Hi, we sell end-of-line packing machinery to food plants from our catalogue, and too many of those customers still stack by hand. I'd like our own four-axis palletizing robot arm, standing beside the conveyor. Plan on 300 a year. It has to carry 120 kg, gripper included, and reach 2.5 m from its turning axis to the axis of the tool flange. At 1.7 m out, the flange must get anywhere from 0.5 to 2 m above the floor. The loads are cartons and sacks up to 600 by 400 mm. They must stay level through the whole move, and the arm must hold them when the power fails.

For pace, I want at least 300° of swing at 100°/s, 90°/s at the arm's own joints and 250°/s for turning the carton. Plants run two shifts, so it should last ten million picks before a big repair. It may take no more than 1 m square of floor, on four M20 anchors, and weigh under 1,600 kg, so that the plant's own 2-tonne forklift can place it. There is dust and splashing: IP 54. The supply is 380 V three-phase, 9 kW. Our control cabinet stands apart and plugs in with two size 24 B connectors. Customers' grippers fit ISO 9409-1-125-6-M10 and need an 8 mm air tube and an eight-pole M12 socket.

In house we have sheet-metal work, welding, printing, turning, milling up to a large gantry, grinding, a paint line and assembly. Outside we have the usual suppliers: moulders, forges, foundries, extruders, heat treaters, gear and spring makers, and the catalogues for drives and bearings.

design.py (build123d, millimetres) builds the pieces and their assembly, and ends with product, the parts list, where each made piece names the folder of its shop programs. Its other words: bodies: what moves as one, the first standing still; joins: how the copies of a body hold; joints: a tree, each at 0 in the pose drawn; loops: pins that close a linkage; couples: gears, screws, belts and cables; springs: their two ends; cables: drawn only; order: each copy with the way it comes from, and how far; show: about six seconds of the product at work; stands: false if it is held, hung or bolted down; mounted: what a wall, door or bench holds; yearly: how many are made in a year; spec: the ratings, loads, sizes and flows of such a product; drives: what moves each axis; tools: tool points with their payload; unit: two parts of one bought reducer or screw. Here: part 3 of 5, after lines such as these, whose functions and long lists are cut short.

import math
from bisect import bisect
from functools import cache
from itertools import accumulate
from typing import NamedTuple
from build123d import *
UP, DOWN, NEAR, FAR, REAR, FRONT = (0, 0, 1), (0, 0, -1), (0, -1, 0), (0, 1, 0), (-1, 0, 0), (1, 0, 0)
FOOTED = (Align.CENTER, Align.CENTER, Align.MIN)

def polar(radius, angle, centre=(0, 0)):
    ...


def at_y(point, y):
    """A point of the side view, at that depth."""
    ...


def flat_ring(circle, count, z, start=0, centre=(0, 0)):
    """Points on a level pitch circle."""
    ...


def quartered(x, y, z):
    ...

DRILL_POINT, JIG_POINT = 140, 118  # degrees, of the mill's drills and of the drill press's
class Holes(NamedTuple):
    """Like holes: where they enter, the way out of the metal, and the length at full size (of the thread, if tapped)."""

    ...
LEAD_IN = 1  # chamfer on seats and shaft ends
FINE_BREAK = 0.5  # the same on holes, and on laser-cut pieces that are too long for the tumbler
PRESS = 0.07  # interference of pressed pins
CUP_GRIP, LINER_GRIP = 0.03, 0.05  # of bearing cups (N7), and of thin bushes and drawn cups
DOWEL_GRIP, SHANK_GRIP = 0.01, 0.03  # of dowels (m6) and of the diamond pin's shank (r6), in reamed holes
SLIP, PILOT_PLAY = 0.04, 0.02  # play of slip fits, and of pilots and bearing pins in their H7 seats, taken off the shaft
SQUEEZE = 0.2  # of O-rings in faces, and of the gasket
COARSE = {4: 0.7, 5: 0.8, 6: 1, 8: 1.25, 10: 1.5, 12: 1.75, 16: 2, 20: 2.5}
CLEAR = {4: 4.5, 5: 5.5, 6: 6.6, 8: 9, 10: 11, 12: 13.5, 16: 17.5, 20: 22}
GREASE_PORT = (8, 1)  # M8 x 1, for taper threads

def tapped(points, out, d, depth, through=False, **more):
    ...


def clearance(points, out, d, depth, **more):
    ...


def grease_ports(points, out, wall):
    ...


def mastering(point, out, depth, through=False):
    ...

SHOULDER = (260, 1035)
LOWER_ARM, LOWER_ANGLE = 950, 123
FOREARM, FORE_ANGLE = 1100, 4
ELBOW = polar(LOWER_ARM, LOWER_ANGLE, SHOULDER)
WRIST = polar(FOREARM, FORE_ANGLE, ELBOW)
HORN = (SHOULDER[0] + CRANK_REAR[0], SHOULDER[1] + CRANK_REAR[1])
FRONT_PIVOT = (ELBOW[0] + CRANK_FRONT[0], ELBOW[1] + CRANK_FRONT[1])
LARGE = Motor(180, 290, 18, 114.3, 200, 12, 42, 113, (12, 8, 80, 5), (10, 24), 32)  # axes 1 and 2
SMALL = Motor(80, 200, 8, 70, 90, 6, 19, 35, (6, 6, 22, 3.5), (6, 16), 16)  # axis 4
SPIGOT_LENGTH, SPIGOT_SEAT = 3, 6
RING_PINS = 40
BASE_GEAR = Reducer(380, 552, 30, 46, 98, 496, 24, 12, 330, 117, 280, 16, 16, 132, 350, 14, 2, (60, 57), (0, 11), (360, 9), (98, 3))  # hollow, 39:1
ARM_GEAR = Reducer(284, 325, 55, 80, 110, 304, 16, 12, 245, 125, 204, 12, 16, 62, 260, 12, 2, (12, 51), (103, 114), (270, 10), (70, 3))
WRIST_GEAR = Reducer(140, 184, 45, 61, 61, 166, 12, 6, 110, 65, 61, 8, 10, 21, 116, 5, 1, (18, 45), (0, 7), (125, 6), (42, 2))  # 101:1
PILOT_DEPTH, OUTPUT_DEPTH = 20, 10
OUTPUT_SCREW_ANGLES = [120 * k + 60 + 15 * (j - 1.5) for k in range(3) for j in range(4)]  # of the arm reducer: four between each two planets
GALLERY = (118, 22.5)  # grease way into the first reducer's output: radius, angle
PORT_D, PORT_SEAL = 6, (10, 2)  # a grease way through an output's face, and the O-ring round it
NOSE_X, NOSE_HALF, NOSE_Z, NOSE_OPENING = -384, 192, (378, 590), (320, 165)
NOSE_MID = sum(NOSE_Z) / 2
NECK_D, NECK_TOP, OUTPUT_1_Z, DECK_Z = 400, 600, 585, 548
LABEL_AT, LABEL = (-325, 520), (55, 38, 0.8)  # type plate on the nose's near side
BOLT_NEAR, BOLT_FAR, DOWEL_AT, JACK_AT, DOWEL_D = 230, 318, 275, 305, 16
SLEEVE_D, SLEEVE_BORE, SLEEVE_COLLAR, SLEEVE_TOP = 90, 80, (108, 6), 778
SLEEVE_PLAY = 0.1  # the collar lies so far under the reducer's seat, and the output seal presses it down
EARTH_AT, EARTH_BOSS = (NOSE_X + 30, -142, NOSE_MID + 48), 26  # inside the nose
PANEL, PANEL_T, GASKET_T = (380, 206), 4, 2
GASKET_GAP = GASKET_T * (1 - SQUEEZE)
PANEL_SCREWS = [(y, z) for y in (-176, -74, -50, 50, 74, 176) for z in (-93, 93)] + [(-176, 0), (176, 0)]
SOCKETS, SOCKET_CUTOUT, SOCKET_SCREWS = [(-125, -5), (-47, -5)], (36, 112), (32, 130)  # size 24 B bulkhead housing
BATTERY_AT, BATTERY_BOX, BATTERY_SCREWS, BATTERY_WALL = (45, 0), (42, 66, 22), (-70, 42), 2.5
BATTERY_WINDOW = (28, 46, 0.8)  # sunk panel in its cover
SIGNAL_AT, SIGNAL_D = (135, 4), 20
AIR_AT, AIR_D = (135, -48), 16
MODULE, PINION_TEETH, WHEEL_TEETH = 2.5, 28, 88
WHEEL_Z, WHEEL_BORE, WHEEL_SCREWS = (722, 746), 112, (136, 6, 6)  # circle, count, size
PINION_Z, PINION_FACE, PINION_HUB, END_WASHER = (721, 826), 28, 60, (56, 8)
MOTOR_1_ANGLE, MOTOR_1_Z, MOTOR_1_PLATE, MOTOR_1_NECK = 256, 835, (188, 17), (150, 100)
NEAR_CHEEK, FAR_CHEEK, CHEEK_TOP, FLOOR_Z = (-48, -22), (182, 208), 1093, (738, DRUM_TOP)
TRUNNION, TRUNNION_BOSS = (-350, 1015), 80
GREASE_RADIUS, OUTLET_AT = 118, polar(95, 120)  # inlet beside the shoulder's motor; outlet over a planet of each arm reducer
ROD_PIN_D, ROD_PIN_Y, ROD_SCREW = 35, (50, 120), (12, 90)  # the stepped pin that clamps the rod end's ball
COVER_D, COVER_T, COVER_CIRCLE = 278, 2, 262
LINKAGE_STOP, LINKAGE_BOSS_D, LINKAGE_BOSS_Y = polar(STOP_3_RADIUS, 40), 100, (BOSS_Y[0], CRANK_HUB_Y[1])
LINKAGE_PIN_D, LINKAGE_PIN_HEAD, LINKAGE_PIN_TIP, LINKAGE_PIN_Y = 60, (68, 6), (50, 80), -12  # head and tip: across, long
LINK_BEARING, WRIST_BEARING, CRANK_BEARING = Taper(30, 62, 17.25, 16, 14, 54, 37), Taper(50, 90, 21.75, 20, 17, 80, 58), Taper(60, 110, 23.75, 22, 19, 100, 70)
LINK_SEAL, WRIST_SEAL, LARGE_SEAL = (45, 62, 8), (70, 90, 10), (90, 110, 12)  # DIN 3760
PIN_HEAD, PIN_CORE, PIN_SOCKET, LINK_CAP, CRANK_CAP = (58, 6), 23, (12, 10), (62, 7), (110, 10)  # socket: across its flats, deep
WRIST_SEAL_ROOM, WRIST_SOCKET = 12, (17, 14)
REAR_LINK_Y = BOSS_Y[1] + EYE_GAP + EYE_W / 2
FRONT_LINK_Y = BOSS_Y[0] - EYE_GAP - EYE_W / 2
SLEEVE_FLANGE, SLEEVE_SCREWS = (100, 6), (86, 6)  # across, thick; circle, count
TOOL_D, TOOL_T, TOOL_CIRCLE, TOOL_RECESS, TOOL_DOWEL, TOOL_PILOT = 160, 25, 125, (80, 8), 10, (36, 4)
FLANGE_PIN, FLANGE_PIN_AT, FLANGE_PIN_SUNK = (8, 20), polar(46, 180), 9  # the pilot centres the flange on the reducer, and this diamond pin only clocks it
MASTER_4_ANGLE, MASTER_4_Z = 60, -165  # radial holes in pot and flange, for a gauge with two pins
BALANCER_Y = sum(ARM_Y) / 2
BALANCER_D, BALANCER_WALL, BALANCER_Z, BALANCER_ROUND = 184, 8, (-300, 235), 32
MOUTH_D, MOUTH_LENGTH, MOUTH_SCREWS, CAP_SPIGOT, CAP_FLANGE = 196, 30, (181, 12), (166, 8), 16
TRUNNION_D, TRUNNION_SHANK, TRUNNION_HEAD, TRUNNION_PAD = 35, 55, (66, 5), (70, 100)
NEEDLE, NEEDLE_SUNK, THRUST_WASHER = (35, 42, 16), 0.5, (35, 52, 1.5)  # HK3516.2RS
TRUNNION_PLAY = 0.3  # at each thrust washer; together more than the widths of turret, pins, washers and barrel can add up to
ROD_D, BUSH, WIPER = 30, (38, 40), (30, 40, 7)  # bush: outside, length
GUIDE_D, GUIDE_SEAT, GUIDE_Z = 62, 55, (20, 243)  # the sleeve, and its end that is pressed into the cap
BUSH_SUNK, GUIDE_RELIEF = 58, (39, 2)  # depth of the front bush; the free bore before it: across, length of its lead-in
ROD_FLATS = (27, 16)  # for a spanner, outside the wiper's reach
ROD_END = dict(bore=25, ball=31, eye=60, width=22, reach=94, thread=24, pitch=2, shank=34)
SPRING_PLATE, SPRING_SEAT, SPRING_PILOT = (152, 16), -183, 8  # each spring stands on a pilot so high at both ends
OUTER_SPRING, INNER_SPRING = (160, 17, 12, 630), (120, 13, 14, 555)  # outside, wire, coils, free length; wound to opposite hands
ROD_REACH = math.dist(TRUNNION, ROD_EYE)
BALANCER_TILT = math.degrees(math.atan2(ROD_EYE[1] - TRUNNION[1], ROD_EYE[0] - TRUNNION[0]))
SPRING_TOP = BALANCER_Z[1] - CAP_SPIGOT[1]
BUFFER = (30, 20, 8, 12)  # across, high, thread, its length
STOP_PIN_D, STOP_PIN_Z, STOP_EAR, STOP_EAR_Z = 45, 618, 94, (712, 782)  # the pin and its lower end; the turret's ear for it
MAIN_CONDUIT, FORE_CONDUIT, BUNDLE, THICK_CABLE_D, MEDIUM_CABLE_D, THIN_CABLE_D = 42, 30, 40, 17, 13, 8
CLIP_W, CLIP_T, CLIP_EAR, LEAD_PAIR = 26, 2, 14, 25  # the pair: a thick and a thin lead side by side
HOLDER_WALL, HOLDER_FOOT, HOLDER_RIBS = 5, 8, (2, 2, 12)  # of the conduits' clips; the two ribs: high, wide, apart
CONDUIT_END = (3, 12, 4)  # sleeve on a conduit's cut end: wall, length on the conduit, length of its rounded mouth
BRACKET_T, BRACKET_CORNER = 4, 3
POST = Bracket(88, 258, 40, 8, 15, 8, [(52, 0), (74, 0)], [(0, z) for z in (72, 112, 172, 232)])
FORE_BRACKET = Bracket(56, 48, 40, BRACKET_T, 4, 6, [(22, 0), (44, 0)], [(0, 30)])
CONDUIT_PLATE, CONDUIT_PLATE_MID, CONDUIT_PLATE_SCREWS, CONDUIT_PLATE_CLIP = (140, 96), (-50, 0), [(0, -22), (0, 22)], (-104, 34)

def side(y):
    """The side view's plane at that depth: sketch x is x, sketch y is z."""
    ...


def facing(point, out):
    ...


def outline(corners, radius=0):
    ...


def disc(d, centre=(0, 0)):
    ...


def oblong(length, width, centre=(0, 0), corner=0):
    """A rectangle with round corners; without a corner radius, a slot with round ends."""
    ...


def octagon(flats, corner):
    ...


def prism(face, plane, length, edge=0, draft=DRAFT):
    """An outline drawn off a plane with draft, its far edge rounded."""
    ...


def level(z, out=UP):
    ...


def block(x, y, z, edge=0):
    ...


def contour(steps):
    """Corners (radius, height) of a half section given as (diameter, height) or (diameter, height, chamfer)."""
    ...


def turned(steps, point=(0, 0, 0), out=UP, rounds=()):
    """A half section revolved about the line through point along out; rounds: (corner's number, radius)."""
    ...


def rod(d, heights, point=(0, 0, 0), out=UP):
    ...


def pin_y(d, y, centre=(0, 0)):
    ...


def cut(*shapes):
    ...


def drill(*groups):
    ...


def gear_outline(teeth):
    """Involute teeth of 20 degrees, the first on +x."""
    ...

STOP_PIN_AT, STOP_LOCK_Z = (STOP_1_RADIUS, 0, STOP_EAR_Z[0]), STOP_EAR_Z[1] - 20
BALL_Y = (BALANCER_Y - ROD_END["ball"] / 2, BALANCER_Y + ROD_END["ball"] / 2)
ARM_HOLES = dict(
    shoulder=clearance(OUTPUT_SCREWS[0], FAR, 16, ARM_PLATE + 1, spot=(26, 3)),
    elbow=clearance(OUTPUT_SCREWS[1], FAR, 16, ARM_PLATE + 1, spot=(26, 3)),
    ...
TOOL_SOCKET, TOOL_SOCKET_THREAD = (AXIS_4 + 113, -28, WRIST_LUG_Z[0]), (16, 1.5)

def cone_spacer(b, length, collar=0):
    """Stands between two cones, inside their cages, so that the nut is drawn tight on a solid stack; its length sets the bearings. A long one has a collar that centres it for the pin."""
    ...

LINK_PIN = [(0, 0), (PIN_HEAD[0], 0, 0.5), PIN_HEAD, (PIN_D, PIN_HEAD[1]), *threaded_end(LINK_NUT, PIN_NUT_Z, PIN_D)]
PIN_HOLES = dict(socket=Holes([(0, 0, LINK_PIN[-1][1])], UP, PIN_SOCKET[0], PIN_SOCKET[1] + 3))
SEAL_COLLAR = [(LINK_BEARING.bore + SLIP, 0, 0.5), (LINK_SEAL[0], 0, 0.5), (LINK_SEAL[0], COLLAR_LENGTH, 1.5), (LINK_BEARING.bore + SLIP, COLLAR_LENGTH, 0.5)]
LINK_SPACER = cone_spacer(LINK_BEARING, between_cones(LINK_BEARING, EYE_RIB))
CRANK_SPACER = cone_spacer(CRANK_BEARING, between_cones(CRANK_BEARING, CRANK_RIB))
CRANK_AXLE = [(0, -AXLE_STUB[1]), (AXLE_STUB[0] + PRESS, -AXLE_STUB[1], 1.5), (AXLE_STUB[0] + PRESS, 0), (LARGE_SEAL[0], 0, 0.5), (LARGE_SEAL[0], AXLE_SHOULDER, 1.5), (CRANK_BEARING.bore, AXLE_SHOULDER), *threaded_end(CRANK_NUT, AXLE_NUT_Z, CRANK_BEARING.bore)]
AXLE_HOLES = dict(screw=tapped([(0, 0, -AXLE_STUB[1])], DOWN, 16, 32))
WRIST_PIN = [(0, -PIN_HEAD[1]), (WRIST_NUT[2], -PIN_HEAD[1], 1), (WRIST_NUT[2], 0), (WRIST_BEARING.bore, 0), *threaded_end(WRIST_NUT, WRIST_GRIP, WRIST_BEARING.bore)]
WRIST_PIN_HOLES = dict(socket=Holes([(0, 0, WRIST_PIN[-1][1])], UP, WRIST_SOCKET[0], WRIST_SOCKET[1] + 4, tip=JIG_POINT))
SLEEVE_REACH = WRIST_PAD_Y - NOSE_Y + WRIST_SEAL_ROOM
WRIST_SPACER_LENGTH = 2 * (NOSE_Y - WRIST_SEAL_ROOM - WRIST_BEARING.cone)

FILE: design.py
WRIST_SPACER = cone_spacer(WRIST_BEARING, WRIST_SPACER_LENGTH, WRIST_SPACER_LENGTH - 12)
WRIST_SLEEVE = [
    (WRIST_BEARING.bore + SLIP, -SLEEVE_FLANGE[1], 0.5), (SLEEVE_FLANGE[0], -SLEEVE_FLANGE[1], 1), (SLEEVE_FLANGE[0], 0),
    (WRIST_SEAL[0] - SLIP, 0), (WRIST_SEAL[0] - SLIP, SLEEVE_REACH, 1.5), (WRIST_BEARING.bore + SLIP, SLEEVE_REACH, 0.5),
]
SLEEVE_HOLES = dict(screws=clearance(flat_ring(*SLEEVE_SCREWS, -SLEEVE_FLANGE[1]), DOWN, 6, SLEEVE_FLANGE[1]))

TRUNNION_PAD_Z = BALANCER_Y - TRUNNION_PAD[1] - NEAR_CHEEK[0]
TRUNNION_SHOULDER, TRUNNION_END = TRUNNION_PAD_Z - THRUST_WASHER[2] - TRUNNION_PLAY, TRUNNION_PAD_Z + NEEDLE_SUNK + NEEDLE[2] - TRUNNION_PLAY
TRUNNION_PIN = [
    (0, 0), (TRUNNION_HEAD[0], 0, 0.5), TRUNNION_HEAD, (TRUNNION_SHANK + PRESS, TRUNNION_HEAD[1]), (TRUNNION_SHANK + PRESS, TRUNNION_SHOULDER, 0.5),
    (TRUNNION_D - SLIP, TRUNNION_SHOULDER), (TRUNNION_D - SLIP, TRUNNION_END, 1), (0, TRUNNION_END),
]
TRUNNION_HOLES = dict(puller=tapped([(0, 0, 0)], DOWN, 10, 15))

STOP_PIN_LENGTH = STOP_EAR_Z[1] - STOP_PIN_Z
STOP_PIN_SECTION = [(0, 0), (STOP_PIN_D - SLIP, 0, 2), (STOP_PIN_D - SLIP, STOP_PIN_LENGTH, 2), (0, STOP_PIN_LENGTH)]
STOP_PIN_HOLES = dict(lock=tapped([(STOP_PIN_D / 2, 0, STOP_LOCK_Z - STOP_PIN_Z)], FRONT, 10, 21))

LINKAGE_PIN_GRIP, LINKAGE_PIN_LENGTH = LINKAGE_BOSS_Y[1] - LINKAGE_BOSS_Y[0], LINKAGE_BOSS_Y[1] - LINKAGE_PIN_Y
LINKAGE_PIN = [
    (0, -LINKAGE_PIN_HEAD[1]), (LINKAGE_PIN_HEAD[0], -LINKAGE_PIN_HEAD[1], 1), (LINKAGE_PIN_HEAD[0], 0), (LINKAGE_PIN_D + PRESS, 0), (LINKAGE_PIN_D + PRESS, LINKAGE_PIN_GRIP, 0.5),
    (LINKAGE_PIN_D - 2, LINKAGE_PIN_GRIP), (LINKAGE_PIN_TIP[0], LINKAGE_PIN_LENGTH - LINKAGE_PIN_TIP[1]), (LINKAGE_PIN_TIP[0], LINKAGE_PIN_LENGTH, 1), (0, LINKAGE_PIN_LENGTH),
]

ROD_PIN_STEP, ROD_PIN_LENGTH = ROD_PIN_Y[1] - BALL_Y[1], ROD_PIN_Y[1] - ROD_PIN_Y[0]

ROD_PIN = [
    (CLEAR[ROD_SCREW[0]], 0), (ROD_PIN_D - PILOT_PLAY, 0, 0.5), (ROD_PIN_D - PILOT_PLAY, ROD_PIN_STEP, 1), (ROD_END["bore"] - PILOT_PLAY, ROD_PIN_STEP),
    (ROD_END["bore"] - PILOT_PLAY, ROD_PIN_LENGTH, 1), (CLEAR[ROD_SCREW[0]], ROD_PIN_LENGTH),
]

SLEEVE_LENGTH = SLEEVE_TOP - OUTPUT_1_Z
CABLE_SLEEVE = [
    (SLEEVE_BORE, -SLEEVE_COLLAR[1], 2), (SLEEVE_COLLAR[0] - 4 * SLIP, -SLEEVE_COLLAR[1], 0.5), (SLEEVE_COLLAR[0] - 4 * SLIP, -SLEEVE_PLAY),
    (SLEEVE_D, -SLEEVE_PLAY), (SLEEVE_D, SLEEVE_LENGTH, 1.5), (SLEEVE_BORE, SLEEVE_LENGTH, 2),
]

WHEEL_FACE = WHEEL_Z[1] - WHEEL_Z[0]
WHEEL_BLANK = [(WHEEL_BORE, 0, LEAD_IN), (MODULE * (WHEEL_TEETH + 2), 0), (MODULE * (WHEEL_TEETH + 2), WHEEL_FACE), (WHEEL_BORE, WHEEL_FACE, LEAD_IN)]
WHEEL_HOLES = dict(screws=clearance(flat_ring(*WHEEL_SCREWS[:2], WHEEL_FACE - 7), UP, WHEEL_SCREWS[2], WHEEL_FACE - 7, spot=(11, 7)))
PINION_LENGTH = PINION_Z[1] - PINION_Z[0]
PINION_BLANK = [
    (LARGE.shaft, 0, 0.5), (MODULE * (PINION_TEETH + 2), 0), (MODULE * (PINION_TEETH + 2), PINION_FACE),
    (PINION_HUB, PINION_FACE), (PINION_HUB, PINION_LENGTH, 1), (LARGE.shaft, PINION_LENGTH, LEAD_IN),
]
SUNK_HEAD = 22.4  # ISO 10642 M10
WASHER_SECTION = [(SUNK_HEAD, 0), (END_WASHER[0], 0, 1), (*END_WASHER, 0.5), (CLEAR[10], END_WASHER[1]), (CLEAR[10], (SUNK_HEAD - CLEAR[10]) / 2)]

TOOL_FLANGE = [
    (0, TOOL_RECESS[1]), TOOL_RECESS, (TOOL_RECESS[0], 0, LEAD_IN), (TOOL_D, 0, 1), (TOOL_D, TOOL_T, 1),
    (TOOL_PILOT[0] - SLIP, TOOL_T), (TOOL_PILOT[0] - SLIP, TOOL_T + TOOL_PILOT[1], LEAD_IN), (0, TOOL_T + TOOL_PILOT[1]),
]
TOOL_HOLES = dict(
    tool=tapped(flat_ring(TOOL_CIRCLE, 6, 0, 30), DOWN, 10, TOOL_T, True, sink=FINE_BREAK),
    dowel=Holes([(TOOL_CIRCLE / 2, 0, 0)], DOWN, TOOL_DOWEL, TOOL_T, through=True, reamed=True, sink=FINE_BREAK),
    screws=clearance(flat_ring(WRIST_GEAR.output_circle, WRIST_GEAR.output_screws, TOOL_RECESS[1] + 10, 22.5), DOWN, 10, TOOL_T - TOOL_RECESS[1] - 10, spot=(17, 10)),
    pin=Holes([(*FLANGE_PIN_AT, TOOL_T)], UP, FLANGE_PIN[0], FLANGE_PIN[1] - FLANGE_PIN_SUNK + 1, reamed=True, tip=JIG_POINT),
    grease=grease_ports([(0, 0, TOOL_RECESS[1])], DOWN, TOOL_T + TOOL_PILOT[1] - TOOL_RECESS[1]),
    master=mastering((*polar(TOOL_D / 2, MASTER_4_ANGLE), TOOL_T / 2), (*polar(1, MASTER_4_ANGLE), 0), 10),
)

INNER_PILOT, OUTER_PILOT = (spring[0] - 2 * spring[1] - 2 for spring in (INNER_SPRING, OUTER_SPRING))
CAP_BOSS_Z, CAP_TOP = SPRING_TOP - 22, BALANCER_Z[1] + CAP_FLANGE
CAP_NOSE, CAP_BORE = CAP_TOP + 12, ROD_D + 6
WIPER_Z = CAP_NOSE - WIPER[2] - 2
BALANCER_CAP = [
    (GUIDE_SEAT, CAP_BOSS_Z, LEAD_IN), (INNER_PILOT, CAP_BOSS_Z, 2), (INNER_PILOT, SPRING_TOP - SPRING_PILOT), (OUTER_PILOT, SPRING_TOP - SPRING_PILOT, 1), (OUTER_PILOT, SPRING_TOP),
    (CAP_SPIGOT[0] - 5 * SLIP, SPRING_TOP, LEAD_IN), (CAP_SPIGOT[0] - 5 * SLIP, BALANCER_Z[1]),
    (MOUTH_D, BALANCER_Z[1]), (MOUTH_D, CAP_TOP, 1), (2 * ROD_D, CAP_TOP), (2 * ROD_D, CAP_NOSE, 2), (WIPER[1], CAP_NOSE, 0.5),
    (WIPER[1], WIPER_Z), (CAP_BORE, WIPER_Z), (CAP_BORE, GUIDE_Z[1] + 1), (GUIDE_SEAT, GUIDE_Z[1] + 1),
]
CAP_HOLES = dict(
    screws=clearance(flat_ring(*MOUTH_SCREWS, CAP_TOP, 15), UP, 6, CAP_FLANGE),
    vent=Holes([(INNER_PILOT / 2 - 6, 0, CAP_TOP)], UP, 5, CAP_TOP - CAP_BOSS_Z, through=True),
)
GUIDE_BORE, GUIDE_BORE_TOP = BUSH[0] - LINER_GRIP, GUIDE_Z[1] - BUSH_SUNK
GUIDE_SLEEVE = [
    (GUIDE_BORE, GUIDE_Z[0], LEAD_IN), (GUIDE_D, GUIDE_Z[0], 3), (GUIDE_D, CAP_BOSS_Z), (GUIDE_SEAT + PRESS, CAP_BOSS_Z),
    (GUIDE_SEAT + PRESS, GUIDE_Z[1], LEAD_IN), (GUIDE_RELIEF[0], GUIDE_Z[1], LEAD_IN),
    (GUIDE_RELIEF[0], GUIDE_BORE_TOP + GUIDE_RELIEF[1]), (GUIDE_BORE, GUIDE_BORE_TOP),
]
NUT_RECESS, PLATE_TOP, ROD_TAIL = (48, 14), 30, 20  # the rod's nut lies inside the springs: across, its floor
SPRING_PLATE_SECTION = [
    (NUT_RECESS[0], -SPRING_PLATE[1]), (SPRING_PLATE[0], -SPRING_PLATE[1], 3), (SPRING_PLATE[0], 0, 1), (OUTER_PILOT, 0), (OUTER_PILOT, SPRING_PILOT, 1),
    (INNER_PILOT, SPRING_PILOT), (INNER_PILOT, PLATE_TOP, 2), (ROD_TAIL + 0.5, PLATE_TOP, 1), (ROD_TAIL + 0.5, NUT_RECESS[1]), NUT_RECESS,
]
ROD_FROM, ROD_TO, ROD_NOSE = SPRING_SEAT + PLATE_TOP, round(ROD_REACH - ROD_END["reach"], 3), 40
ROD_NUT_Z = SPRING_SEAT + NUT_RECESS[1]
ROD_TIP = ROD_NUT_Z - 28
ROD_FLATS_Z = ROD_TO - 4 - ROD_FLATS[1] / 2
ROD_THREADS = [(ROD_TAIL, COARSE[ROD_TAIL], ROD_TIP, ROD_NUT_Z + 6), (ROD_END["thread"], ROD_END["pitch"], ROD_TO + ROD_NOSE, ROD_TO + 4)]
BALANCER_ROD = [
    (0, ROD_TIP), (ROD_TAIL, ROD_TIP, 2), (ROD_TAIL, ROD_FROM), (ROD_D, ROD_FROM, 0.5), (ROD_D, ROD_TO, 1), (ROD_END["thread"] - 3, ROD_TO), (ROD_END["thread"] - 3, ROD_TO + 4),
    (ROD_END["thread"], ROD_TO + 4), (ROD_END["thread"], ROD_TO + ROD_NOSE, 1.5), (0, ROD_TO + ROD_NOSE),
]
SPRING_FITTED = (SPRING_TOP - SPRING_SEAT, SPRING_TOP - SPRING_SEAT - 2 * SPRING_PILOT)


def lathe_piece(steps, holes=None):
    with BuildPart() as piece:
        with BuildSketch(Plane.XZ):
            Polygon(*contour(steps), align=None)
        revolve(axis=Axis.Z)
        if holes:
            drill(*holes.values())
    return piece.part


def keyed_pin(steps, holes, socket):
    """A key in its threaded end holds it while its nut is tightened."""
    with BuildPart() as pin:
        add(lathe_piece(steps, holes))
        with BuildSketch(Plane.XY.offset(steps[-1][1])):
            RegularPolygon(socket[0] / 2 + SLIP, 6, major_radius=False)
        extrude(amount=-socket[1], mode=Mode.SUBTRACT)
    return pin.part


def make_link_pin():
    return keyed_pin(LINK_PIN, PIN_HOLES, PIN_SOCKET)


def make_seal_collar():
    return lathe_piece(SEAL_COLLAR)


def make_link_spacer():
    return lathe_piece(LINK_SPACER)


def make_crank_spacer():
    return lathe_piece(CRANK_SPACER)


def make_wrist_spacer():
    return lathe_piece(WRIST_SPACER)


def make_stop_pin():
    return lathe_piece(STOP_PIN_SECTION, STOP_PIN_HOLES)


def make_linkage_stop_pin():
    return lathe_piece(LINKAGE_PIN)


def make_crank_axle():
    return lathe_piece(CRANK_AXLE, AXLE_HOLES)


def make_wrist_pin():
    return keyed_pin(WRIST_PIN, WRIST_PIN_HOLES, WRIST_SOCKET)


def make_wrist_sleeve():
    return lathe_piece(WRIST_SLEEVE, SLEEVE_HOLES)


def make_trunnion_pin():
    return lathe_piece(TRUNNION_PIN, TRUNNION_HOLES)


def make_rod_pin():
    return lathe_piece(ROD_PIN)


def make_cable_sleeve():
    return lathe_piece(CABLE_SLEEVE)


def make_end_washer():
    return lathe_piece(WASHER_SECTION)


def make_tool_flange():
    return lathe_piece(TOOL_FLANGE, TOOL_HOLES)


def make_balancer_cap():
    return lathe_piece(BALANCER_CAP, CAP_HOLES)


def make_guide_sleeve():
    return lathe_piece(GUIDE_SLEEVE)


def make_spring_plate():
    return lathe_piece(SPRING_PLATE_SECTION)


def make_balancer_rod():
    with BuildPart() as bar:
        add(lathe_piece(BALANCER_ROD))
        with Locations((0, 0, ROD_FLATS_Z)), GridLocations(0, ROD_FLATS[0] + ROD_D, 1, 2):
            Box(ROD_D, ROD_D, ROD_FLATS[1], mode=Mode.SUBTRACT)
    return bar.part


def keyway_floor(motor):
    _, high, _, deep = motor.key
    return motor.shaft / 2 - deep + high + 0.3


def keyway(motor, heights):
    """The DIN 6885 slot for a motor's key in a hub, on +x."""
    return block((0, keyway_floor(motor)), (-motor.key[0] / 2, motor.key[0] / 2), heights)


def make_centre_gear():
    with BuildPart() as gear:
        extrude(gear_outline(WHEEL_TEETH), WHEEL_FACE)
        add(turned([(d + 2 * (d > WHEEL_BORE), *rest) for d, *rest in WHEEL_BLANK]), mode=Mode.INTERSECT)
        drill(*WHEEL_HOLES.values())
    return gear.part


def make_pinion():
    with BuildPart() as gear:
        extrude(gear_outline(PINION_TEETH), PINION_FACE)
        Cylinder(PINION_HUB / 2 + 1, PINION_LENGTH, align=FOOTED)
        add(turned([(d + 2 * (d > PINION_HUB), *rest) for d, *rest in PINION_BLANK]), mode=Mode.INTERSECT)
        cut(keyway(LARGE, (-1, PINION_LENGTH + 1)))
    return gear.part


def tube(outside, inside, heights):
    return lathe_piece([(inside, heights[0]), (outside, heights[0]), (outside, heights[1]), (inside, heights[1])])


def make_outer_spring():
    return tube(OUTER_SPRING[0], OUTER_SPRING[0] - 2 * OUTER_SPRING[1], (0, SPRING_FITTED[0]))


def make_inner_spring():
    return tube(INNER_SPRING[0], INNER_SPRING[0] - 2 * INNER_SPRING[1], (0, SPRING_FITTED[1]))


# ======================================================================== Sheet and printed pieces

SOCKET_TOP, SOCKET_LATCH = 29, 36  # heights of a socket's rim, and of its levers' bars over the cover
SOCKET_FIXINGS = [(x + a, y + b, PANEL_T) for x, y in SOCKETS for a, b, _ in quartered(SOCKET_SCREWS[0] / 2, SOCKET_SCREWS[1] / 2, 0)]
BATTERY_FIXINGS = [(BATTERY_AT[0], BATTERY_AT[1] + y, PANEL_T) for y in BATTERY_SCREWS]
PANEL_HOLES = dict(fixings=tapped(SOCKET_FIXINGS + BATTERY_FIXINGS, UP, 4, PANEL_T, True))
RATING_PLATE, RATING_X = (80, 50, 0.8), 480


def make_connector_plate():
    with BuildPart() as plate:
        with BuildSketch():
            RectangleRounded(*PANEL, 4)
            with Locations(*PANEL_SCREWS):
                Circle(CLEAR[5] / 2, mode=Mode.SUBTRACT)
            with Locations(*SOCKETS):
                RectangleRounded(*SOCKET_CUTOUT, 3, mode=Mode.SUBTRACT)
            for centre, d in ((SIGNAL_AT, SIGNAL_D + 0.4), (AIR_AT, AIR_D + 0.4), (BATTERY_AT, 12)):
                with Locations(centre):
                    Circle(d / 2, mode=Mode.SUBTRACT)
        extrude(amount=PANEL_T)
        chamfer([edge for face in plate.faces().filter_by(Axis.Z) for edge in face.outer_wire().edges()], FINE_BREAK)
        drill(*PANEL_HOLES.values())
    return plate.part


def make_plate_gasket():
    with BuildPart() as gasket:
        with BuildSketch():
            RectangleRounded(*PANEL, 4)
            RectangleRounded(*NOSE_OPENING, 12, mode=Mode.SUBTRACT)
            with Locations(*PANEL_SCREWS):
                Circle(CLEAR[5] / 2, mode=Mode.SUBTRACT)
        extrude(amount=GASKET_T)
    return gasket.part


def make_battery_cover():
    width, length, high = BATTERY_BOX
    with BuildPart() as cover:
        with BuildSketch():
            RectangleRounded(width, length, 5)
        extrude(amount=high)
        fillet(cover.faces().sort_by(Axis.Z)[-1].edges(), 3)
        with BuildSketch(Plane.XY.offset(high)):
            RectangleRounded(*BATTERY_WINDOW[:2], 2)
        extrude(amount=-BATTERY_WINDOW[2], mode=Mode.SUBTRACT)
        with BuildSketch():
            with Locations((0, sum(BATTERY_SCREWS) / 2)):
                RectangleRounded(width + 8, BATTERY_SCREWS[1] - BATTERY_SCREWS[0] + 14, 6)
            with Locations(*[(0, y) for y in BATTERY_SCREWS]):
                Circle(CLEAR[4] / 2, mode=Mode.SUBTRACT)
        extrude(amount=PANEL_T)
        with BuildSketch():
            RectangleRounded(width - 2 * BATTERY_WALL, length - 2 * BATTERY_WALL, 2.5)
        extrude(amount=high - BATTERY_WALL, mode=Mode.SUBTRACT)
    return cover.part


def make_shoulder_cover():
    with BuildPart() as cover:
        with BuildSketch():
            Circle(COVER_D / 2)
            with PolarLocations(COVER_CIRCLE / 2, len(ARM_HOLES["cover"].points)):
                Circle(CLEAR[6] / 2, mode=Mode.SUBTRACT)
            with Locations((OUTLET_AT[0], -OUTLET_AT[1])):  # over the grease outlet
                Circle(15, mode=Mode.SUBTRACT)
        extrude(amount=COVER_T)
    return cover.part


def tag(size):
    with BuildPart() as plate:
        with BuildSketch():
            RectangleRounded(*size[:2], 3)
        extrude(amount=size[2])
    return plate.part


def make_rating_plate():
    return tag(RATING_PLATE)


def make_type_plate():
    return tag(LABEL)


def bracket(size):
    t = size.thick
    with BuildPart() as angle:
        with BuildSketch(Plane.XZ) as profile:
            Polygon((0, 0), (size.foot, 0), (size.foot, t), (t, t), (t, size.high), (0, size.high), align=None)
            fillet(profile.vertices().sort_by_distance((0, 0))[0], size.bend + t)
            fillet(profile.vertices().sort_by_distance((t, t))[0], size.bend)
        extrude(amount=size.width / 2, both=True)
        fillet(angle.edges().filter_by(Axis.Z).group_by(Axis.X)[-1] + angle.edges().filter_by(Axis.X).group_by(Axis.Z)[-1], BRACKET_CORNER)
        drill(clearance([(x, y, t) for x, y in size.screws], UP, size.screw, t), clearance([(0, y, z) for y, z in size.holes], REAR, 8, t))
    return angle.part


def make_cable_post():
    return bracket(POST)


def make_forearm_bracket():
    return bracket(FORE_BRACKET)


def make_conduit_plate():
    with BuildPart() as plate:
        with BuildSketch():
            with Locations(CONDUIT_PLATE_MID):
                RectangleRounded(*CONDUIT_PLATE, 5)
            with Locations(*CONDUIT_PLATE_SCREWS):
                Circle(CLEAR[6] / 2, mode=Mode.SUBTRACT)
            with Locations(CONDUIT_PLATE_CLIP):
                Circle(CLEAR[8] / 2, mode=Mode.SUBTRACT)
        extrude(amount=BRACKET_T)
    return plate.part


# ======================================================================== Bought: servo motors, flange on z = 0, shaft toward -z

CAP_H, AIR_GAP, FRONT_BEARING_Z = 3, 0.1, 4
HEADS = {4: 7, 5: 8.5, 6: 10, 8: 13, 10: 16, 12: 18, 16: 24, 20: 30}  # ISO 4762


def motor_layout(m):
    """Inside diameter, journal, bearing's outside; then the heights of the front wall, the rear wall's two faces and the brake's end."""
    return 0.82 * m.frame, m.shaft + 8, 0.46 * m.frame + 6 * (m is SMALL), m.flange + 10, 0.6 * m.length, 0.66 * m.length, 0.82 * m.length


def motor_ring(m):
    """Bore and cord of the O-ring in the flange's face."""
    return (round(m.spigot + 4), 3) if m is not SMALL else (m.spigot + 2, 2)


def shaft_seal(m):
    """The lip seal in the flange, which keeps the gear's grease out of the motor and off its brake: bore, outside, width."""
    journal = motor_layout(m)[1]
    return journal, journal + 10, SPIGOT_LENGTH + FRONT_BEARING_Z


def face_groove(bore, cord):
    """The groove for an O-ring in the face z = 0, with the metal above it."""
    return tube(bore + 2.6 * cord, bore, (-1, (1 - SQUEEZE) * cord))


def motor_housing(m):
    """The large motors have a grooved shell and a round tail; the others are smooth and eight-sided to their caps."""
    inside, _, seat_d, front, rear, behind, _ = motor_layout(m)
    tail, mouth = m.length - CAP_H - 0.08 * m.frame * (m is LARGE), shaft_seal(m)[1]
    with BuildPart() as housing:
        with BuildSketch():
            RectangleRounded(m.frame, m.frame, 0.08 * m.frame)
        extrude(amount=m.flange)
        with BuildSketch(Plane.XY.offset(m.flange)):
            add(octagon(m.frame - 4, 0.19 * m.frame))
            if m is LARGE:
                with PolarLocations(m.frame / 2 - 2, 4), GridLocations(0, 0.5 * m.frame, 1, 2):
                    Circle(0.015 * m.frame, mode=Mode.SUBTRACT)
        extrude(amount=tail - m.flange)
        if m is LARGE:
            add(turned([(0, tail), (m.frame - 5, tail), (m.frame - 5, m.length - CAP_H, 3), (0, m.length - CAP_H)]))
        for z in (m.flange + 0.1 * m.length, behind):  # seams of the end shields
            with BuildSketch(Plane.XY.offset(z)):
                Rectangle(m.frame, m.frame)
                add(octagon(m.frame - 5, 0.19 * m.frame), mode=Mode.SUBTRACT)
            extrude(amount=0.8, mode=Mode.SUBTRACT)
        add(turned([(0, -SPIGOT_LENGTH), (m.spigot - PILOT_PLAY, -SPIGOT_LENGTH, 0.5), (m.spigot - PILOT_PLAY, 0), (0, 0)]))
        room = [(mouth, -10), (mouth, FRONT_BEARING_Z), (seat_d, FRONT_BEARING_Z), (seat_d, front), (inside, front), (inside, rear), (seat_d, rear), (seat_d, behind), (inside, behind), (inside, m.length)]
        cut(turned([(0, -10), *room, (0, m.length)]), face_groove(*motor_ring(m)))
        screws = clearance(flat_ring(m.circle, 4, m.flange, 45), UP, m.screw, m.flange)
        cut(*[rod(1.55 * HEADS[m.screw], (0, m.length), point) for point in screws.points])  # room for the driver
        drill(screws)
    return housing.part


def shaft_thread(m):
    return tapped([(0, 0, -m.shaft_length)], DOWN, *m.end_screw)


def motor_key_place(m):
    return Pos(m.shaft / 2 - m.key[3], 0, m.key[2] / 2 + 4 - m.shaft_length) * Rot(0, 90, 0)


def parallel_key(m):
    with BuildPart() as key:
        extrude(oblong(m.key[2], m.key[0]), m.key[1])
    return key.part


def motor_rotor(m):
    """Shaft, magnet drum, brake disc and the encoder's code disc."""
    inside, journal, _, front, rear, behind, brake = motor_layout(m)
    shoulder, drum, end = PINION_Z[1] - MOTOR_1_Z if m is LARGE else -4, 0.5 * m.frame, m.length - 16
    steps = [(0, -m.shaft_length), (m.shaft, -m.shaft_length, 0.5), (m.shaft, shoulder), (journal, shoulder), (journal, front + 16), (drum, front + 16), (drum, rear - 16), (journal, rear - 16)]
    steps += [(journal, behind + 5), (0.7 * inside, behind + 5), (0.7 * inside, behind + 9), (12, behind + 9), (12, end - 2), (0.4 * inside, end - 2), (0.4 * inside, end), (0, end)]
    with BuildPart() as rotor:
        add(turned(steps))
        cut(parallel_key(m).moved(motor_key_place(m)))
        drill(shaft_thread(m))
    return rotor.part


def motor_stator(m):
    inside, _, _, front, rear, _, _ = motor_layout(m)
    bore, coil = 0.5 * m.frame + 2, 0.88 * inside
    return lathe_piece([(bore + 6, front + 3, 2), (coil, front + 3, 2), (coil, front + 16), (inside, front + 16), (inside, rear - 16), (coil, rear - 16), (coil, rear - 3, 2), (bore + 6, rear - 3, 2), (bore + 6, rear - 16), (bore, rear - 16), (bore, front + 16), (bore + 6, front + 16)])


def motor_bearing(m):
    _, journal, seat_d, _, rear, behind, _ = motor_layout(m)
    return tube(seat_d, journal + AIR_GAP, (0, min(m.flange + 6, behind - rear)))


def motor_brake(m):
    inside, journal, _, _, _, behind, brake = motor_layout(m)
    jaw = 0.74 * inside
    return lathe_piece([(journal + 2, behind), (inside, behind), (inside, brake), (16, brake), (16, behind + 9.2), (jaw, behind + 9.2), (jaw, behind + 4.8), (journal + 2, behind + 4.8)])


def motor_encoder(m):
    """The encoder's board on its stand, with the reading head and the counter chip."""
    inside, *_, brake = motor_layout(m)
    board = m.length - 22
    with BuildPart() as encoder:
        add(tube(0.62 * inside, 14, (board, board + 1.6)))
        with Locations((0, 0, brake)), PolarLocations(0.27 * inside, 3, 60):
            Cylinder(2, board - brake, align=FOOTED)
        with Locations((0, 0, board + 1.6)), PolarLocations(0.19 * inside, 2):
            Box(0.1 * inside, 0.14 * inside, 1.8, align=FOOTED)
    return encoder.part


def motor_cap(m):
    with BuildPart() as cap:
        extrude(level(m.length - CAP_H) * (disc(0.89 * m.frame) if m is LARGE else octagon(m.frame - 8, 0.22 * m.frame)), CAP_H)
        chamfer(cap.faces().sort_by(Axis.Z)[-1].edges(), 1.5)
    return cap.part


def plug_mouth(m, way):
    """Where the power (way = 1) or the encoder cable (way = -1) leaves its plug, toward -z."""
    return m.frame / 2 - 2 + 0.7 * m.plug, way * 0.8 * m.plug, 0.8 * m.length - 3.4 * m.plug


def motor_plug(m):
    """An angled, keyed socket with its plug screwed on; its mouth is the origin."""
    d, length = m.plug, 3.4 * m.plug
    with BuildPart() as plug:
        add(turned([(0, 0), (0.7 * d, 0), (0.8 * d, 0.7 * d), (0.8 * d, 1.5 * d), (d, 1.5 * d), (d, 2.4 * d), (0.84 * d, 2.4 * d), (0.84 * d, length + 0.5 * d, 3), (0, length + 0.5 * d)]))
        add(rod(0.8 * d, (0, 0.7 * d), (0, 0, length), REAR))
        add(block((-0.7 * d, -0.58 * d), (-d / 2, d / 2), (length - d / 2, length + d / 2)))
    return plug.part


def o_ring(bore, cord):
    with BuildPart() as ring:
        Torus((bore + cord) / 2, cord / 2)
    return ring.part



GEAR_CORD, GEAR_GROOVE, DISC_GAP = 3, (2.5, 4), 1.5
GEAR_TAG, GEAR_TAG_AT = (26, 11, 0.5), (188, 619)  # on the neck of the first reducer's case: angle, z
INPUT_COLLAR = (80, 88)  # locates the first reducer's input sleeve
PORTS = {BASE_GEAR: polar(GALLERY[0], -GALLERY[1]), ARM_GEAR: (OUTLET_AT[0], -OUTLET_AT[1])}  # in the outputs' faces


def gear_layout(g):
    """Inside the pins; outside of the carrier; circle of the crankshafts; their diameter."""
    inside = g.pin_circle - g.pin
    return inside, round(0.89 * inside), g.module * sum(g.teeth), round(0.09 * inside)


def gear_levels(g):
    """Heights: first bearing, the discs' room from and to, the end of the second bearing."""
    return [round(f * g.case, 1) for f in (0.14, 0.34, 0.7)] + [g.case - g.lip[1]]


def groove(d, z):
    return tube(d + 2, d - 2 * GEAR_GROOVE[0], (z - GEAR_GROOVE[1] / 2, z + GEAR_GROOVE[1] / 2))


def case_holes(g):
    sunk = 6.5 * (g is WRIST_GEAR)
    start = 180 / g.screws
    return clearance(flat_ring(g.circle, g.screws, g.flange_to - sunk, start), UP, g.screw, g.flange_to - g.flange_from - sunk, spot=(11, sunk) if sunk else ())


def output_holes(g):
    angles = OUTPUT_SCREW_ANGLES if g is ARM_GEAR else [360 * (k + 0.5) / g.output_screws for k in range(g.output_screws)]
    return tapped([(*polar(g.output_circle / 2, angle), g.length) for angle in angles], UP, g.output_screw, 14 if g is WRIST_GEAR else 24)


def gear_case(g):
    inside = gear_layout(g)[0]
    first, low, high, second = gear_levels(g)
    pilot, start = g.pilot - PILOT_PLAY, 0 if g is BASE_GEAR else g.flange_from - PILOT_DEPTH
    neck = NECK_D - 4 if g is BASE_GEAR else g.pilot
    with BuildPart() as case:
        tail = [(g.pilot - 12, 0, 1), (g.pilot - 12, start)] if start else []
        nose = [(neck, g.flange_to), (neck, g.case, 1)] if g.case > g.flange_to else []
        add(turned([(inside, 0), *tail, (pilot, start, LEAD_IN), (pilot, g.flange_from), (g.flange, g.flange_from), (g.flange, g.flange_to, 1), *nose, (inside, g.case)]))
        if g is BASE_GEAR:  # a lobe under each screw
            with BuildSketch(Plane.XY.offset(g.flange_from)):
                with PolarLocations(g.flange / 2, g.screws):
                    RectangleRounded(44, 24, 8)
            extrude(amount=g.flange_to - g.flange_from, mode=Mode.SUBTRACT)
            cut(rod(g.pin_circle + 6, (-1, first - 1)))  # room for the planets
        with BuildSketch(Plane.XY.offset(low)):
            Circle(g.pin_circle / 2)
            with PolarLocations(g.pin_circle / 2, RING_PINS):
                Circle(g.pin / 2, mode=Mode.SUBTRACT)
        extrude(amount=high - low, mode=Mode.SUBTRACT)
        cut(groove(pilot, g.flange_from - PILOT_DEPTH / 2), rod(g.lip[0], (second, g.case + 1)))
        drill(case_holes(g))
    return case.part


def gear_tag():
    """Bent round the neck of the first reducer's case, on +x."""
    long, high, thick = GEAR_TAG
    return tube(NECK_D - 4 + 2 * thick, NECK_D - 4, (-high / 2, high / 2)) & block((0, NECK_D), (-long / 2, long / 2), (-high, high))


def crank_span(g):
    first, _, high, _ = gear_levels(g)
    return min(first, g.planets[0]), max(high + 2, g.planets[1])


def gear_output(g):
    inside, carrier, circle, crank = gear_layout(g)
    first, low, high, second = gear_levels(g)
    pilot = g.output - PILOT_PLAY
    with BuildPart() as output:
        add(tube(carrier, g.bore, (first, low)))
        mouth = [(SLEEVE_D + 4, g.length), (SLEEVE_D + 4, g.length - 10), (g.bore, g.length - 10)] if g is BASE_GEAR else [(TOOL_PILOT[0], g.length), (TOOL_PILOT[0], g.length - 5), (g.bore, g.length - 5)] if g is WRIST_GEAR else [(g.bore, g.length)]
        add(turned([(g.bore, high), (carrier, high), (carrier, second), (pilot, second), (pilot, g.length, LEAD_IN), *mouth]))
        with Locations((0, 0, low)), PolarLocations(circle / 2, 3, 60):
            Cylinder(0.7 * crank, high - low, align=FOOTED)
        with Locations((0, 0, first)), PolarLocations(circle / 2, 3):
            Cylinder(crank / 2, crank_span(g)[1] - first, align=FOOTED, mode=Mode.SUBTRACT)
        if g is ARM_GEAR:
            with Locations((0, 0, g.planets[0] - 1)), PolarLocations(circle / 2, 3):
                Cylinder(g.module * (g.teeth[1] + 3) / 2, g.planets[1] - g.planets[0] + 3, align=FOOTED, mode=Mode.SUBTRACT)
        cut(face_groove(*g.seal).moved(facing((0, 0, g.length), DOWN)))
        if g in PORTS:
            start = g.planets[1] if g is ARM_GEAR else high - 1
            cut(rod(PORT_D, (start, g.length + 1), (*PORTS[g], 0)), face_groove(*PORT_SEAL).moved(facing((*PORTS[g], g.length), DOWN)))
        if g is BASE_GEAR:
            cut(rod(g.bore + 10, (INPUT_COLLAR[0] - AIR_GAP, INPUT_COLLAR[1] + AIR_GAP)))
        if g is WRIST_GEAR:
            cut(rod(FLANGE_PIN[0], (g.length - FLANGE_PIN_SUNK, g.length + 1), (*FLANGE_PIN_AT, 0)))
        drill(output_holes(g))
    return output.part


def gear_bearing(g):
    """One of the two angular-contact main bearings."""
    inside, carrier, *_ = gear_layout(g)
    first, low, high, second = gear_levels(g)
    width = min(low - first, second - high)
    return lathe_piece([(carrier, 0), (inside - AIR_GAP, 0, 1), (inside - AIR_GAP, width, 1), (carrier, width)])


def gear_lip_seal(g):
    return lip_seal((g.output - PILOT_PLAY, g.lip[0], g.lip[1] - 0.5))


def gear_throw(g):
    return round(0.009 * g.pin_circle, 1)


def gear_disc(g):
    """A disc with one lobe fewer than the case has pins, on its eccentric."""
    inside, _, circle, crank = gear_layout(g)
    _, low, high, _ = gear_levels(g)
    throw, lobes = gear_throw(g), RING_PINS - 1
    mean = inside / 2 - 2 * throw - 0.3
    with BuildPart() as wheel:
        with BuildSketch():
            with BuildLine():
                Spline(*[polar(mean + throw * (1, 0, -1, 0)[k % 4], 90 * k / lobes, (throw, 0)) for k in range(4 * lobes)], periodic=True)
            make_face()
            Circle(g.bore / 2 + throw, mode=Mode.SUBTRACT)
            with Locations((throw, 0)), PolarLocations(circle / 2, 6):
                Circle(0.7 * crank + 2 * throw, mode=Mode.SUBTRACT)
        extrude(amount=(high - low) / 2 - DISC_GAP)
    return wheel.part


def gear_crank(g):
    """A crankshaft with its planet wheel and its two eccentrics."""
    crank = gear_layout(g)[3]
    _, low, high, _ = gear_levels(g)
    throw = gear_throw(g)
    with BuildPart() as shaft:
        add(rod(crank, crank_span(g)))
        add(rod(g.module * g.teeth[1] - 2 * AIR_GAP, g.planets))
        with Locations((throw, 0, low), (-throw, 0, (low + high) / 2)):
            Cylinder(0.7 * crank + 2 * throw, (high - low) / 2, align=FOOTED)
    return shaft.part


def sun_end(g):
    return max(g.planets[1], gear_levels(g)[0] + 2)


def gear_input(g, m, motor_at):
    """The input gear: a keyed sleeve for the motor whose flange stands at that height, and a stem with the sun, drawn on by a screw through it."""
    start, tip = motor_at + 10, motor_at + m.shaft_length
    sleeve, sun, hole = ARM_GEAR.bore - 2 if g is ARM_GEAR else m.shaft + 12, g.module * g.teeth[0], CLEAR[m.end_screw[0]]
    with BuildPart() as gear:
        add(turned([(m.shaft, start, 0.5), (sleeve, start, 0.5), (sleeve, tip + 8, 1), (sun + 6, tip + 8), (sun, g.planets[0] - 2), (sun, sun_end(g), 0.5), (hole, sun_end(g)), (hole, tip), (m.shaft, tip)]))
        cut(keyway(m, (start - 1, tip)))
    return gear.part


GEAR_1_TOP = OUTPUT_1_Z + BASE_GEAR.length
SLEEVE_FACE = GEAR_1_TOP - WHEEL_Z[0]
WHEEL_THREADS = tapped(flat_ring(*WHEEL_SCREWS[:2], SLEEVE_FACE), DOWN, WHEEL_SCREWS[2], 12, True)

def gear_input_sleeve():
    """Hollow input of the first reducer, located by a collar in the output's bore, with a flange for the centre gear."""
    bore, outside, flange, pilot = SLEEVE_D + 6, BASE_GEAR.bore - 2, WHEEL_SCREWS[0] + 18, WHEEL_BORE - SLIP
    sun, waist = BASE_GEAR.module * BASE_GEAR.teeth[0], BASE_GEAR.planets[1] + 2
    steps = [(bore, SLEEVE_FACE - 10), (pilot, SLEEVE_FACE - 10, LEAD_IN), (pilot, SLEEVE_FACE), (flange, SLEEVE_FACE), (flange, SLEEVE_FACE + 12), (sun, SLEEVE_FACE + 12), (sun, waist), (outside, waist)]
    steps += [(outside, INPUT_COLLAR[0]), (outside + 11.8, INPUT_COLLAR[0]), (outside + 11.8, INPUT_COLLAR[1]), (outside, INPUT_COLLAR[1]), (outside, BASE_GEAR.case), (bore, BASE_GEAR.case)]
    return lathe_piece(steps, dict(screws=WHEEL_THREADS))


# ======================================================================== Bought: standard parts


def raceway(b):
    """Diameters of a taper bearing's outer raceway at the cup's back and front, and its rollers' diameter."""
    roller = 0.23 * (b.outside - b.bore)
    small = (b.bore + b.outside) / 2 + 0.55 * roller
    return small, small + 2 * b.cup * math.tan(math.radians(14)), roller


def taper_cup(b):
    small, large, _ = raceway(b)
    return lathe_piece([(small, 0), (b.outside, 0, 1), (b.outside, b.cup), (large, b.cup)])


def taper_cone(b):
    """Inner ring and its set of rollers; its back is at the bearing's width."""
    small, large, roller = raceway(b)
    track = lambda z: small + (large - small) * z / b.cup - AIR_GAP
    front, low, high = b.width - b.cone, 0.2 * b.width, 0.8 * b.width
    return lathe_piece([(b.bore, front), (track(low) - 1.6 * roller, front), (track(low) - 1.6 * roller, low), (track(low), low), (track(high), high), (track(high) - 1.4 * roller, high), (track(high) - 1.4 * roller, b.width), (b.bore, b.width, 1)])


def lip_seal(size):
    d, outside, w = size
    return lathe_piece([(d + 3, 0), (outside, 0, 0.5), (outside, w), (outside - 4, w), (outside - 4, 0.3 * w), (d + 5, 0.3 * w), (d + 5, w), (d + 3, w), (d, 0.7 * w), (d + 3, 0.3 * w)])


def guide_bush():
    outside, length = BUSH
    return lathe_piece([(ROD_D + 2 * SLIP, 0, 0.5), (outside, 0, 0.5), (outside, length, 0.5), (ROD_D + 2 * SLIP, length, 0.5)])


def wiper():
    d, outside, w = WIPER
    return lathe_piece([(d, 0), (outside, 1), (outside, w, 0.5), (d + 2, w), (d + 2, 2)])


def lock_nut(size):
    """Slotted for a socket, with a nylon ring rolled into its crown."""
    d, _, outside, high = size
    with BuildPart() as nut:
        add(turned([(d, 0), (outside, 0, 2), (outside, 0.65 * high), (outside - 6, 0.65 * high), (outside - 6, high, 1), (d, high)]))
        with PolarLocations(outside / 2, 4):
            Box(5, 6, 2 * high + 2, mode=Mode.SUBTRACT)
    return nut.part


def sealing_cap(d, high):
    return lathe_piece([(0, 0), (d, 0, 0.5), (d, high, 0.5), (d - 4, high), (d - 4, 1.5), (0, 1.5)])


def edge_guard():
    """A rubber ring that is stretched over the rim of the cable sleeve, whose top is z = 0."""
    outside, grip, inside = SLEEVE_D + 4, SLEEVE_D - 2, SLEEVE_BORE - 4
    steps = [(inside, -5), (inside, 3), (outside, 3), (outside, -5), (grip, -5), (grip, 0), (SLEEVE_BORE, 0), (SLEEVE_BORE, -5)]
    return turned(steps, rounds=[(1, 3), (2, 3)])


def earth_lug():
    """Its ring on z = 0 round the screw, its barrel along +x."""
    with BuildPart() as lug:
        add(tube(12, 6.4, (0, 1)))
        add(block((4, 7), (-2.5, 2.5), (0, 1)))
        add(rod(1, (0, 4), (6.3, 0, 0.5), (1, 0, 1.5)))
        add(rod(6, (0, 12), (8, 0, 5.5), FRONT))
    return lug.part


def socket_screw(d, length):
    """ISO 4762."""
    with BuildPart() as screw:
        add(turned([(0, -length), (d, -length, 0.6), (d, 0), (HEADS[d], 0), (HEADS[d], d, d / 10), (0, d)]))
        with BuildSketch(Plane.XY.offset(d)):
            RegularPolygon({4: 3, 5: 4, 6: 5, 8: 6, 10: 8, 12: 10, 16: 14, 20: 17}[d] / 2, 6, major_radius=False)
        extrude(amount=-0.55 * d, mode=Mode.SUBTRACT)
    return screw.part


def sunk_screw():
    """ISO 10642 M10 x 25."""
    with BuildPart() as screw:
        add(turned([(0, -25), (10, -25, 1), (10, (10 - SUNK_HEAD) / 2), (SUNK_HEAD, 0), (0, 0)]))
        with BuildSketch():
            RegularPolygon(3, 6, major_radius=False)
        extrude(amount=-4, mode=Mode.SUBTRACT)
    return screw.part


def hexagon(flats, heights, bore=0):
    with BuildPart() as part:
        with BuildSketch(Plane.XY.offset(heights[0])):
            RegularPolygon(flats / 2, 6, major_radius=False)
            if bore:
                Circle(bore / 2, mode=Mode.SUBTRACT)
        extrude(amount=heights[1] - heights[0])
    return part.part


def dowel(d=DOWEL_D, length=40):
    return lathe_piece([(0, 0), (d, 0, d / 10), (d, length, d / 10), (0, length)])


def diamond_pin(d=DOWEL_D, length=40, head_length=20, grip=SHANK_GRIP, lead=1.5):
    """Its head is relieved to two lands on the y axis, so that it only clocks what it enters."""
    with BuildPart() as pin:
        shank, head, step = d + grip, d - PILOT_PLAY, length - head_length
        add(lathe_piece([(0, 0), (shank, 0, lead), (shank, step), (head, step), (head, length, lead), (0, length)]))
        with BuildSketch(Plane.XY.offset(step)):
            Circle(d)
            Polygon((0.4 * d, 0), (0, 0.7 * d), (-0.4 * d, 0), (0, -0.7 * d), align=None, mode=Mode.SUBTRACT)
        extrude(amount=head_length + 1, mode=Mode.SUBTRACT)
    return pin.part


def tool_socket():
    """M12 socket, screwed in by its M16 stub."""
    with BuildPart() as socket:
        add(turned([(0, -10), (TOOL_SOCKET_THREAD[0], -10, 0.5), (TOOL_SOCKET_THREAD[0], 0), (14.5, 0), (14.5, 16, 0.5), (11, 16), (11, 8), (8, 8), (8, 15), (0, 15)]))
        add(hexagon(19, (0, 4)))
    return socket.part


def grease_nipple():
    with BuildPart() as nipple:
        add(turned([(0, -5.5), (GREASE_PORT[0], -5.5), (GREASE_PORT[0], 0), (4.8, 0), (4.8, 6), (6.5, 7.5), (4, 10), (0, 10)]))
        add(hexagon(9, (0, 3.5)))
    return nipple.part


def screw_plug():
    with BuildPart() as plug:
        add(turned([(0, -8), (GREASE_PORT[0], -8, 0.5), (GREASE_PORT[0], 0), (0, 0)]))
        cut(hexagon(4, (-4, 1)))
    return plug.part


def air_outlet():
    with BuildPart() as fitting:
        add(turned([(5, -7), (GREASE_PORT[0], -7), (GREASE_PORT[0], 0), (13, 0), (13, 22, 1), (THIN_CABLE_D, 22), (THIN_CABLE_D, 6), (5, 6)]))
        add(hexagon(14, (0, 7), 12))
    return fitting.part


def insert_nut(d):
    """ISO 7040."""
    flats, metal, high = {8: (13, 6.8, 9.2), 20: (30, 18, 24)}[d]
    with BuildPart() as nut:
        add(hexagon(flats, (0, metal), d))
        add(turned([(d, metal), (0.93 * flats, metal), (0.93 * flats, high, d / 10), (d, high)]))
    return nut.part


def buffer():
    across, high, thread, length = BUFFER
    return turned([(0, -length), (thread, -length), (thread, 0), (across, 0), (across - 4, high), (0, high)], rounds=[(4, 5)])


def rod_end_housing():
    """ISO 12240-4 female rod end: its eye about y at the origin, its shank toward -z."""
    e = ROD_END
    with BuildPart() as housing:
        add(pin_y(e["eye"], (-e["width"] / 2, e["width"] / 2)))
        add(turned([(0, -e["reach"]), (e["shank"], -e["reach"], 1), (e["shank"], -42), (e["width"] - 1, -24), (0, -24)]))
        Sphere(21.5, mode=Mode.SUBTRACT)
        cut(rod(e["thread"], (-e["reach"] - 1, ROD_NOSE + 6 - e["reach"])))
    return housing.part


def rod_end_ball():
    with BuildPart() as ball:
        Sphere(21.45)
        Box(50, ROD_END["ball"], 50, mode=Mode.INTERSECT)
        cut(pin_y(ROD_END["bore"], (-30, 30)))
    return ball.part


def clip_centre(held):
    """Of a conduit in its holder, or of leads in their P-clip."""
    return CLIP_EAR + held / 2, 0, held / 2 + (HOLDER_WALL + 1 if held in (MAIN_CONDUIT, FORE_CONDUIT) else CLIP_T + 0.5)


def p_clip(leads):
    x, _, z = clip_centre(leads)
    with BuildPart() as clip:
        add(pin_y(2 * z, (-CLIP_W / 2, CLIP_W / 2), (x, z)))
        add(block((-10, x), (-CLIP_W / 2, CLIP_W / 2), (0, 2 * CLIP_T)))
        cut(pin_y(leads + 1, (-CLIP_W, CLIP_W), (x, z)), rod(CLEAR[8], (-1, 6)))
    return clip.part


def conduit_holder(conduit):
    """A system holder, placed like a P-clip."""
    (x, _, z), (high, wide, apart), half = clip_centre(conduit), HOLDER_RIBS, conduit / 2 + HOLDER_WALL
    with BuildPart() as holder:
        with BuildSketch(side(0)) as section:
            with Locations((x, 0)):
                Rectangle(2 * half, z + half, align=(Align.CENTER, Align.MIN))
            fillet(section.vertices().group_by(Axis.Y)[-1], 0.7 * half)
            with Locations((-10, 0)):
                Rectangle(x, HOLDER_FOOT, align=(Align.MIN, Align.MIN))
            with Locations((x, z)):
                Circle(conduit / 2, mode=Mode.SUBTRACT)
        extrude(amount=CLIP_W / 2, both=True)
        for y in (-apart / 2, apart / 2):
            add(tube(conduit + 1, conduit - 2 * high, (-wide / 2, wide / 2)).moved(facing((x, y, z), FAR)))
        cut(rod(CLEAR[8], (-1, HOLDER_FOOT + 1)))
    return holder.part


def conduit_end(conduit):
    """Locks on the conduit's end behind its holder, on z = 0, and guards the leads with a rounded mouth."""
    wall, socket, mouth = CONDUIT_END
    outside, inside = conduit + 2 * wall, conduit - 6
    return turned([(conduit, 0), (outside, 0), (outside, socket + mouth), (inside, socket + mouth), (inside, socket), (conduit, socket)], rounds=[(2, 2), (3, 3)])


def heavy_socket():
    """Size 24 B bulkhead housing with its insert and two locking levers."""
    width, length = SOCKET_CUTOUT
    with BuildPart() as socket:
        with BuildSketch():
            RectangleRounded(SOCKET_SCREWS[0] + 11, SOCKET_SCREWS[1] + 10, 4)
            with GridLocations(*SOCKET_SCREWS, 2, 2):
                Circle(CLEAR[4] / 2, mode=Mode.SUBTRACT)
        extrude(amount=4)
        add(prism(oblong(width + 7, length + 6, corner=5), level(4), SOCKET_TOP - 4, 2, 0))
        add(block((2 - width / 2, width / 2 - 2), (2 - length / 2, length / 2 - 2), (-16, 1)))
        cut(prism(oblong(width, length - 2, corner=3), level(22), 10, 0, 0))
        with Locations((0, 0, 22)), GridLocations(12, 8, 2, 12):
            Cylinder(1.6, 8, mode=Mode.SUBTRACT)
        for way in (-1, 1):
            add(block((-width / 2 - 7, width / 2 + 7), sorted((way * 50, way * 58)), (SOCKET_LATCH, SOCKET_LATCH + 8), 2))
            for x in (-1, 1):
                arm = outline([(way * 26, 10), (way * 40, 8), (way * 58, 36), (way * 50, 43), (way * 34, 26)][::way], 2)
                extrude(Plane.YZ.offset(x * (width / 2 + 3)) * arm, 3.5, dir=(x, 0, 0))
    return socket.part


def socket_cover():
    """Latched on a socket by its levers, until the cabinet's cable takes its place."""
    width, length = SOCKET_CUTOUT
    with BuildPart() as cover:
        add(prism(oblong(width + 5, length + 5, corner=4), level(SOCKET_TOP), SOCKET_LATCH - SOCKET_TOP, 2, 0))
        add(prism(oblong(width - 1, length - 3, corner=3), level(SOCKET_TOP, DOWN), 4, 0, 0))
        add(prism(oblong(width - 8, length - 44, corner=4), level(SOCKET_LATCH), 2, 1, 0))
        cut(prism(oblong(width - 5, length - 7, corner=2), level(SOCKET_LATCH - 2, DOWN), 12, 0, 0))
    return cover.part


def panel_fitting(d, steps, bore):
    """A round fitting with its collar on z = 0; its nut behind the plate is a separate piece."""
    with BuildPart() as fitting:
        add(turned([(bore, -18), (d, -18), (d, 0), *steps, (bore, steps[-1][1])]))
        add(hexagon(d + 5, (0, 5), d - 1))
    return fitting.part


def signal_socket():
    return panel_fitting(SIGNAL_D, [(SIGNAL_D + 2, 0), (SIGNAL_D + 2, 16), (SIGNAL_D + 6, 16), (SIGNAL_D + 6, 30, 2)], 0)


def air_fitting():
    return panel_fitting(AIR_D, [(AIR_D - 1, 0), (AIR_D - 1, 22), (AIR_D - 4, 22), (AIR_D - 4, 36, 1)], 6)


def battery():
    width, length, high = (size - 2 * BATTERY_WALL - 0.6 for size in BATTERY_BOX)
    return block((-width / 2, width / 2), (-length / 2, length / 2), (0, high + BATTERY_WALL + 0.3), 5)


# ======================================================================== Where everything stands


def frame(point, out, x=FRONT):
    return Plane(point, x, out).location


def link_frame(pivot, angle, y=0):
    return Pos(at_y(pivot, y)) * Rot(0, -angle, 0)


def heads(holes, grip=0, place=Location()):
    """Places of the screws for these holes, their heads so far above the holes' mouths."""
    return [place * facing(point, holes.out) * Pos(0, 0, grip) for point in holes.points]


def copies(shape, places):
    return [place * shape for place in places]


FLIP = Rot(180, 0, 0)
ON_ARM, ON_FORE = link_frame(SHOULDER, LOWER_ANGLE), link_frame(ELBOW, FORE_ANGLE)
ON_CRANK, ON_WRIST = Pos(at_y(ELBOW, 0)), Pos(at_y(WRIST, 0))
ON_REAR_LINK, ON_FRONT_LINK = link_frame(HORN, LOWER_ANGLE, REAR_LINK_Y), link_frame(FRONT_PIVOT, FORE_ANGLE, FRONT_LINK_Y)
ON_BALANCER = Pos(at_y(TRUNNION, BALANCER_Y)) * Rot(0, 90 - BALANCER_TILT, 0)
ON_PANEL = frame((NOSE_X - GASKET_GAP, 0, NOSE_MID), REAR, NEAR)
ON_EARTH = frame(EARTH_AT, REAR, FAR)
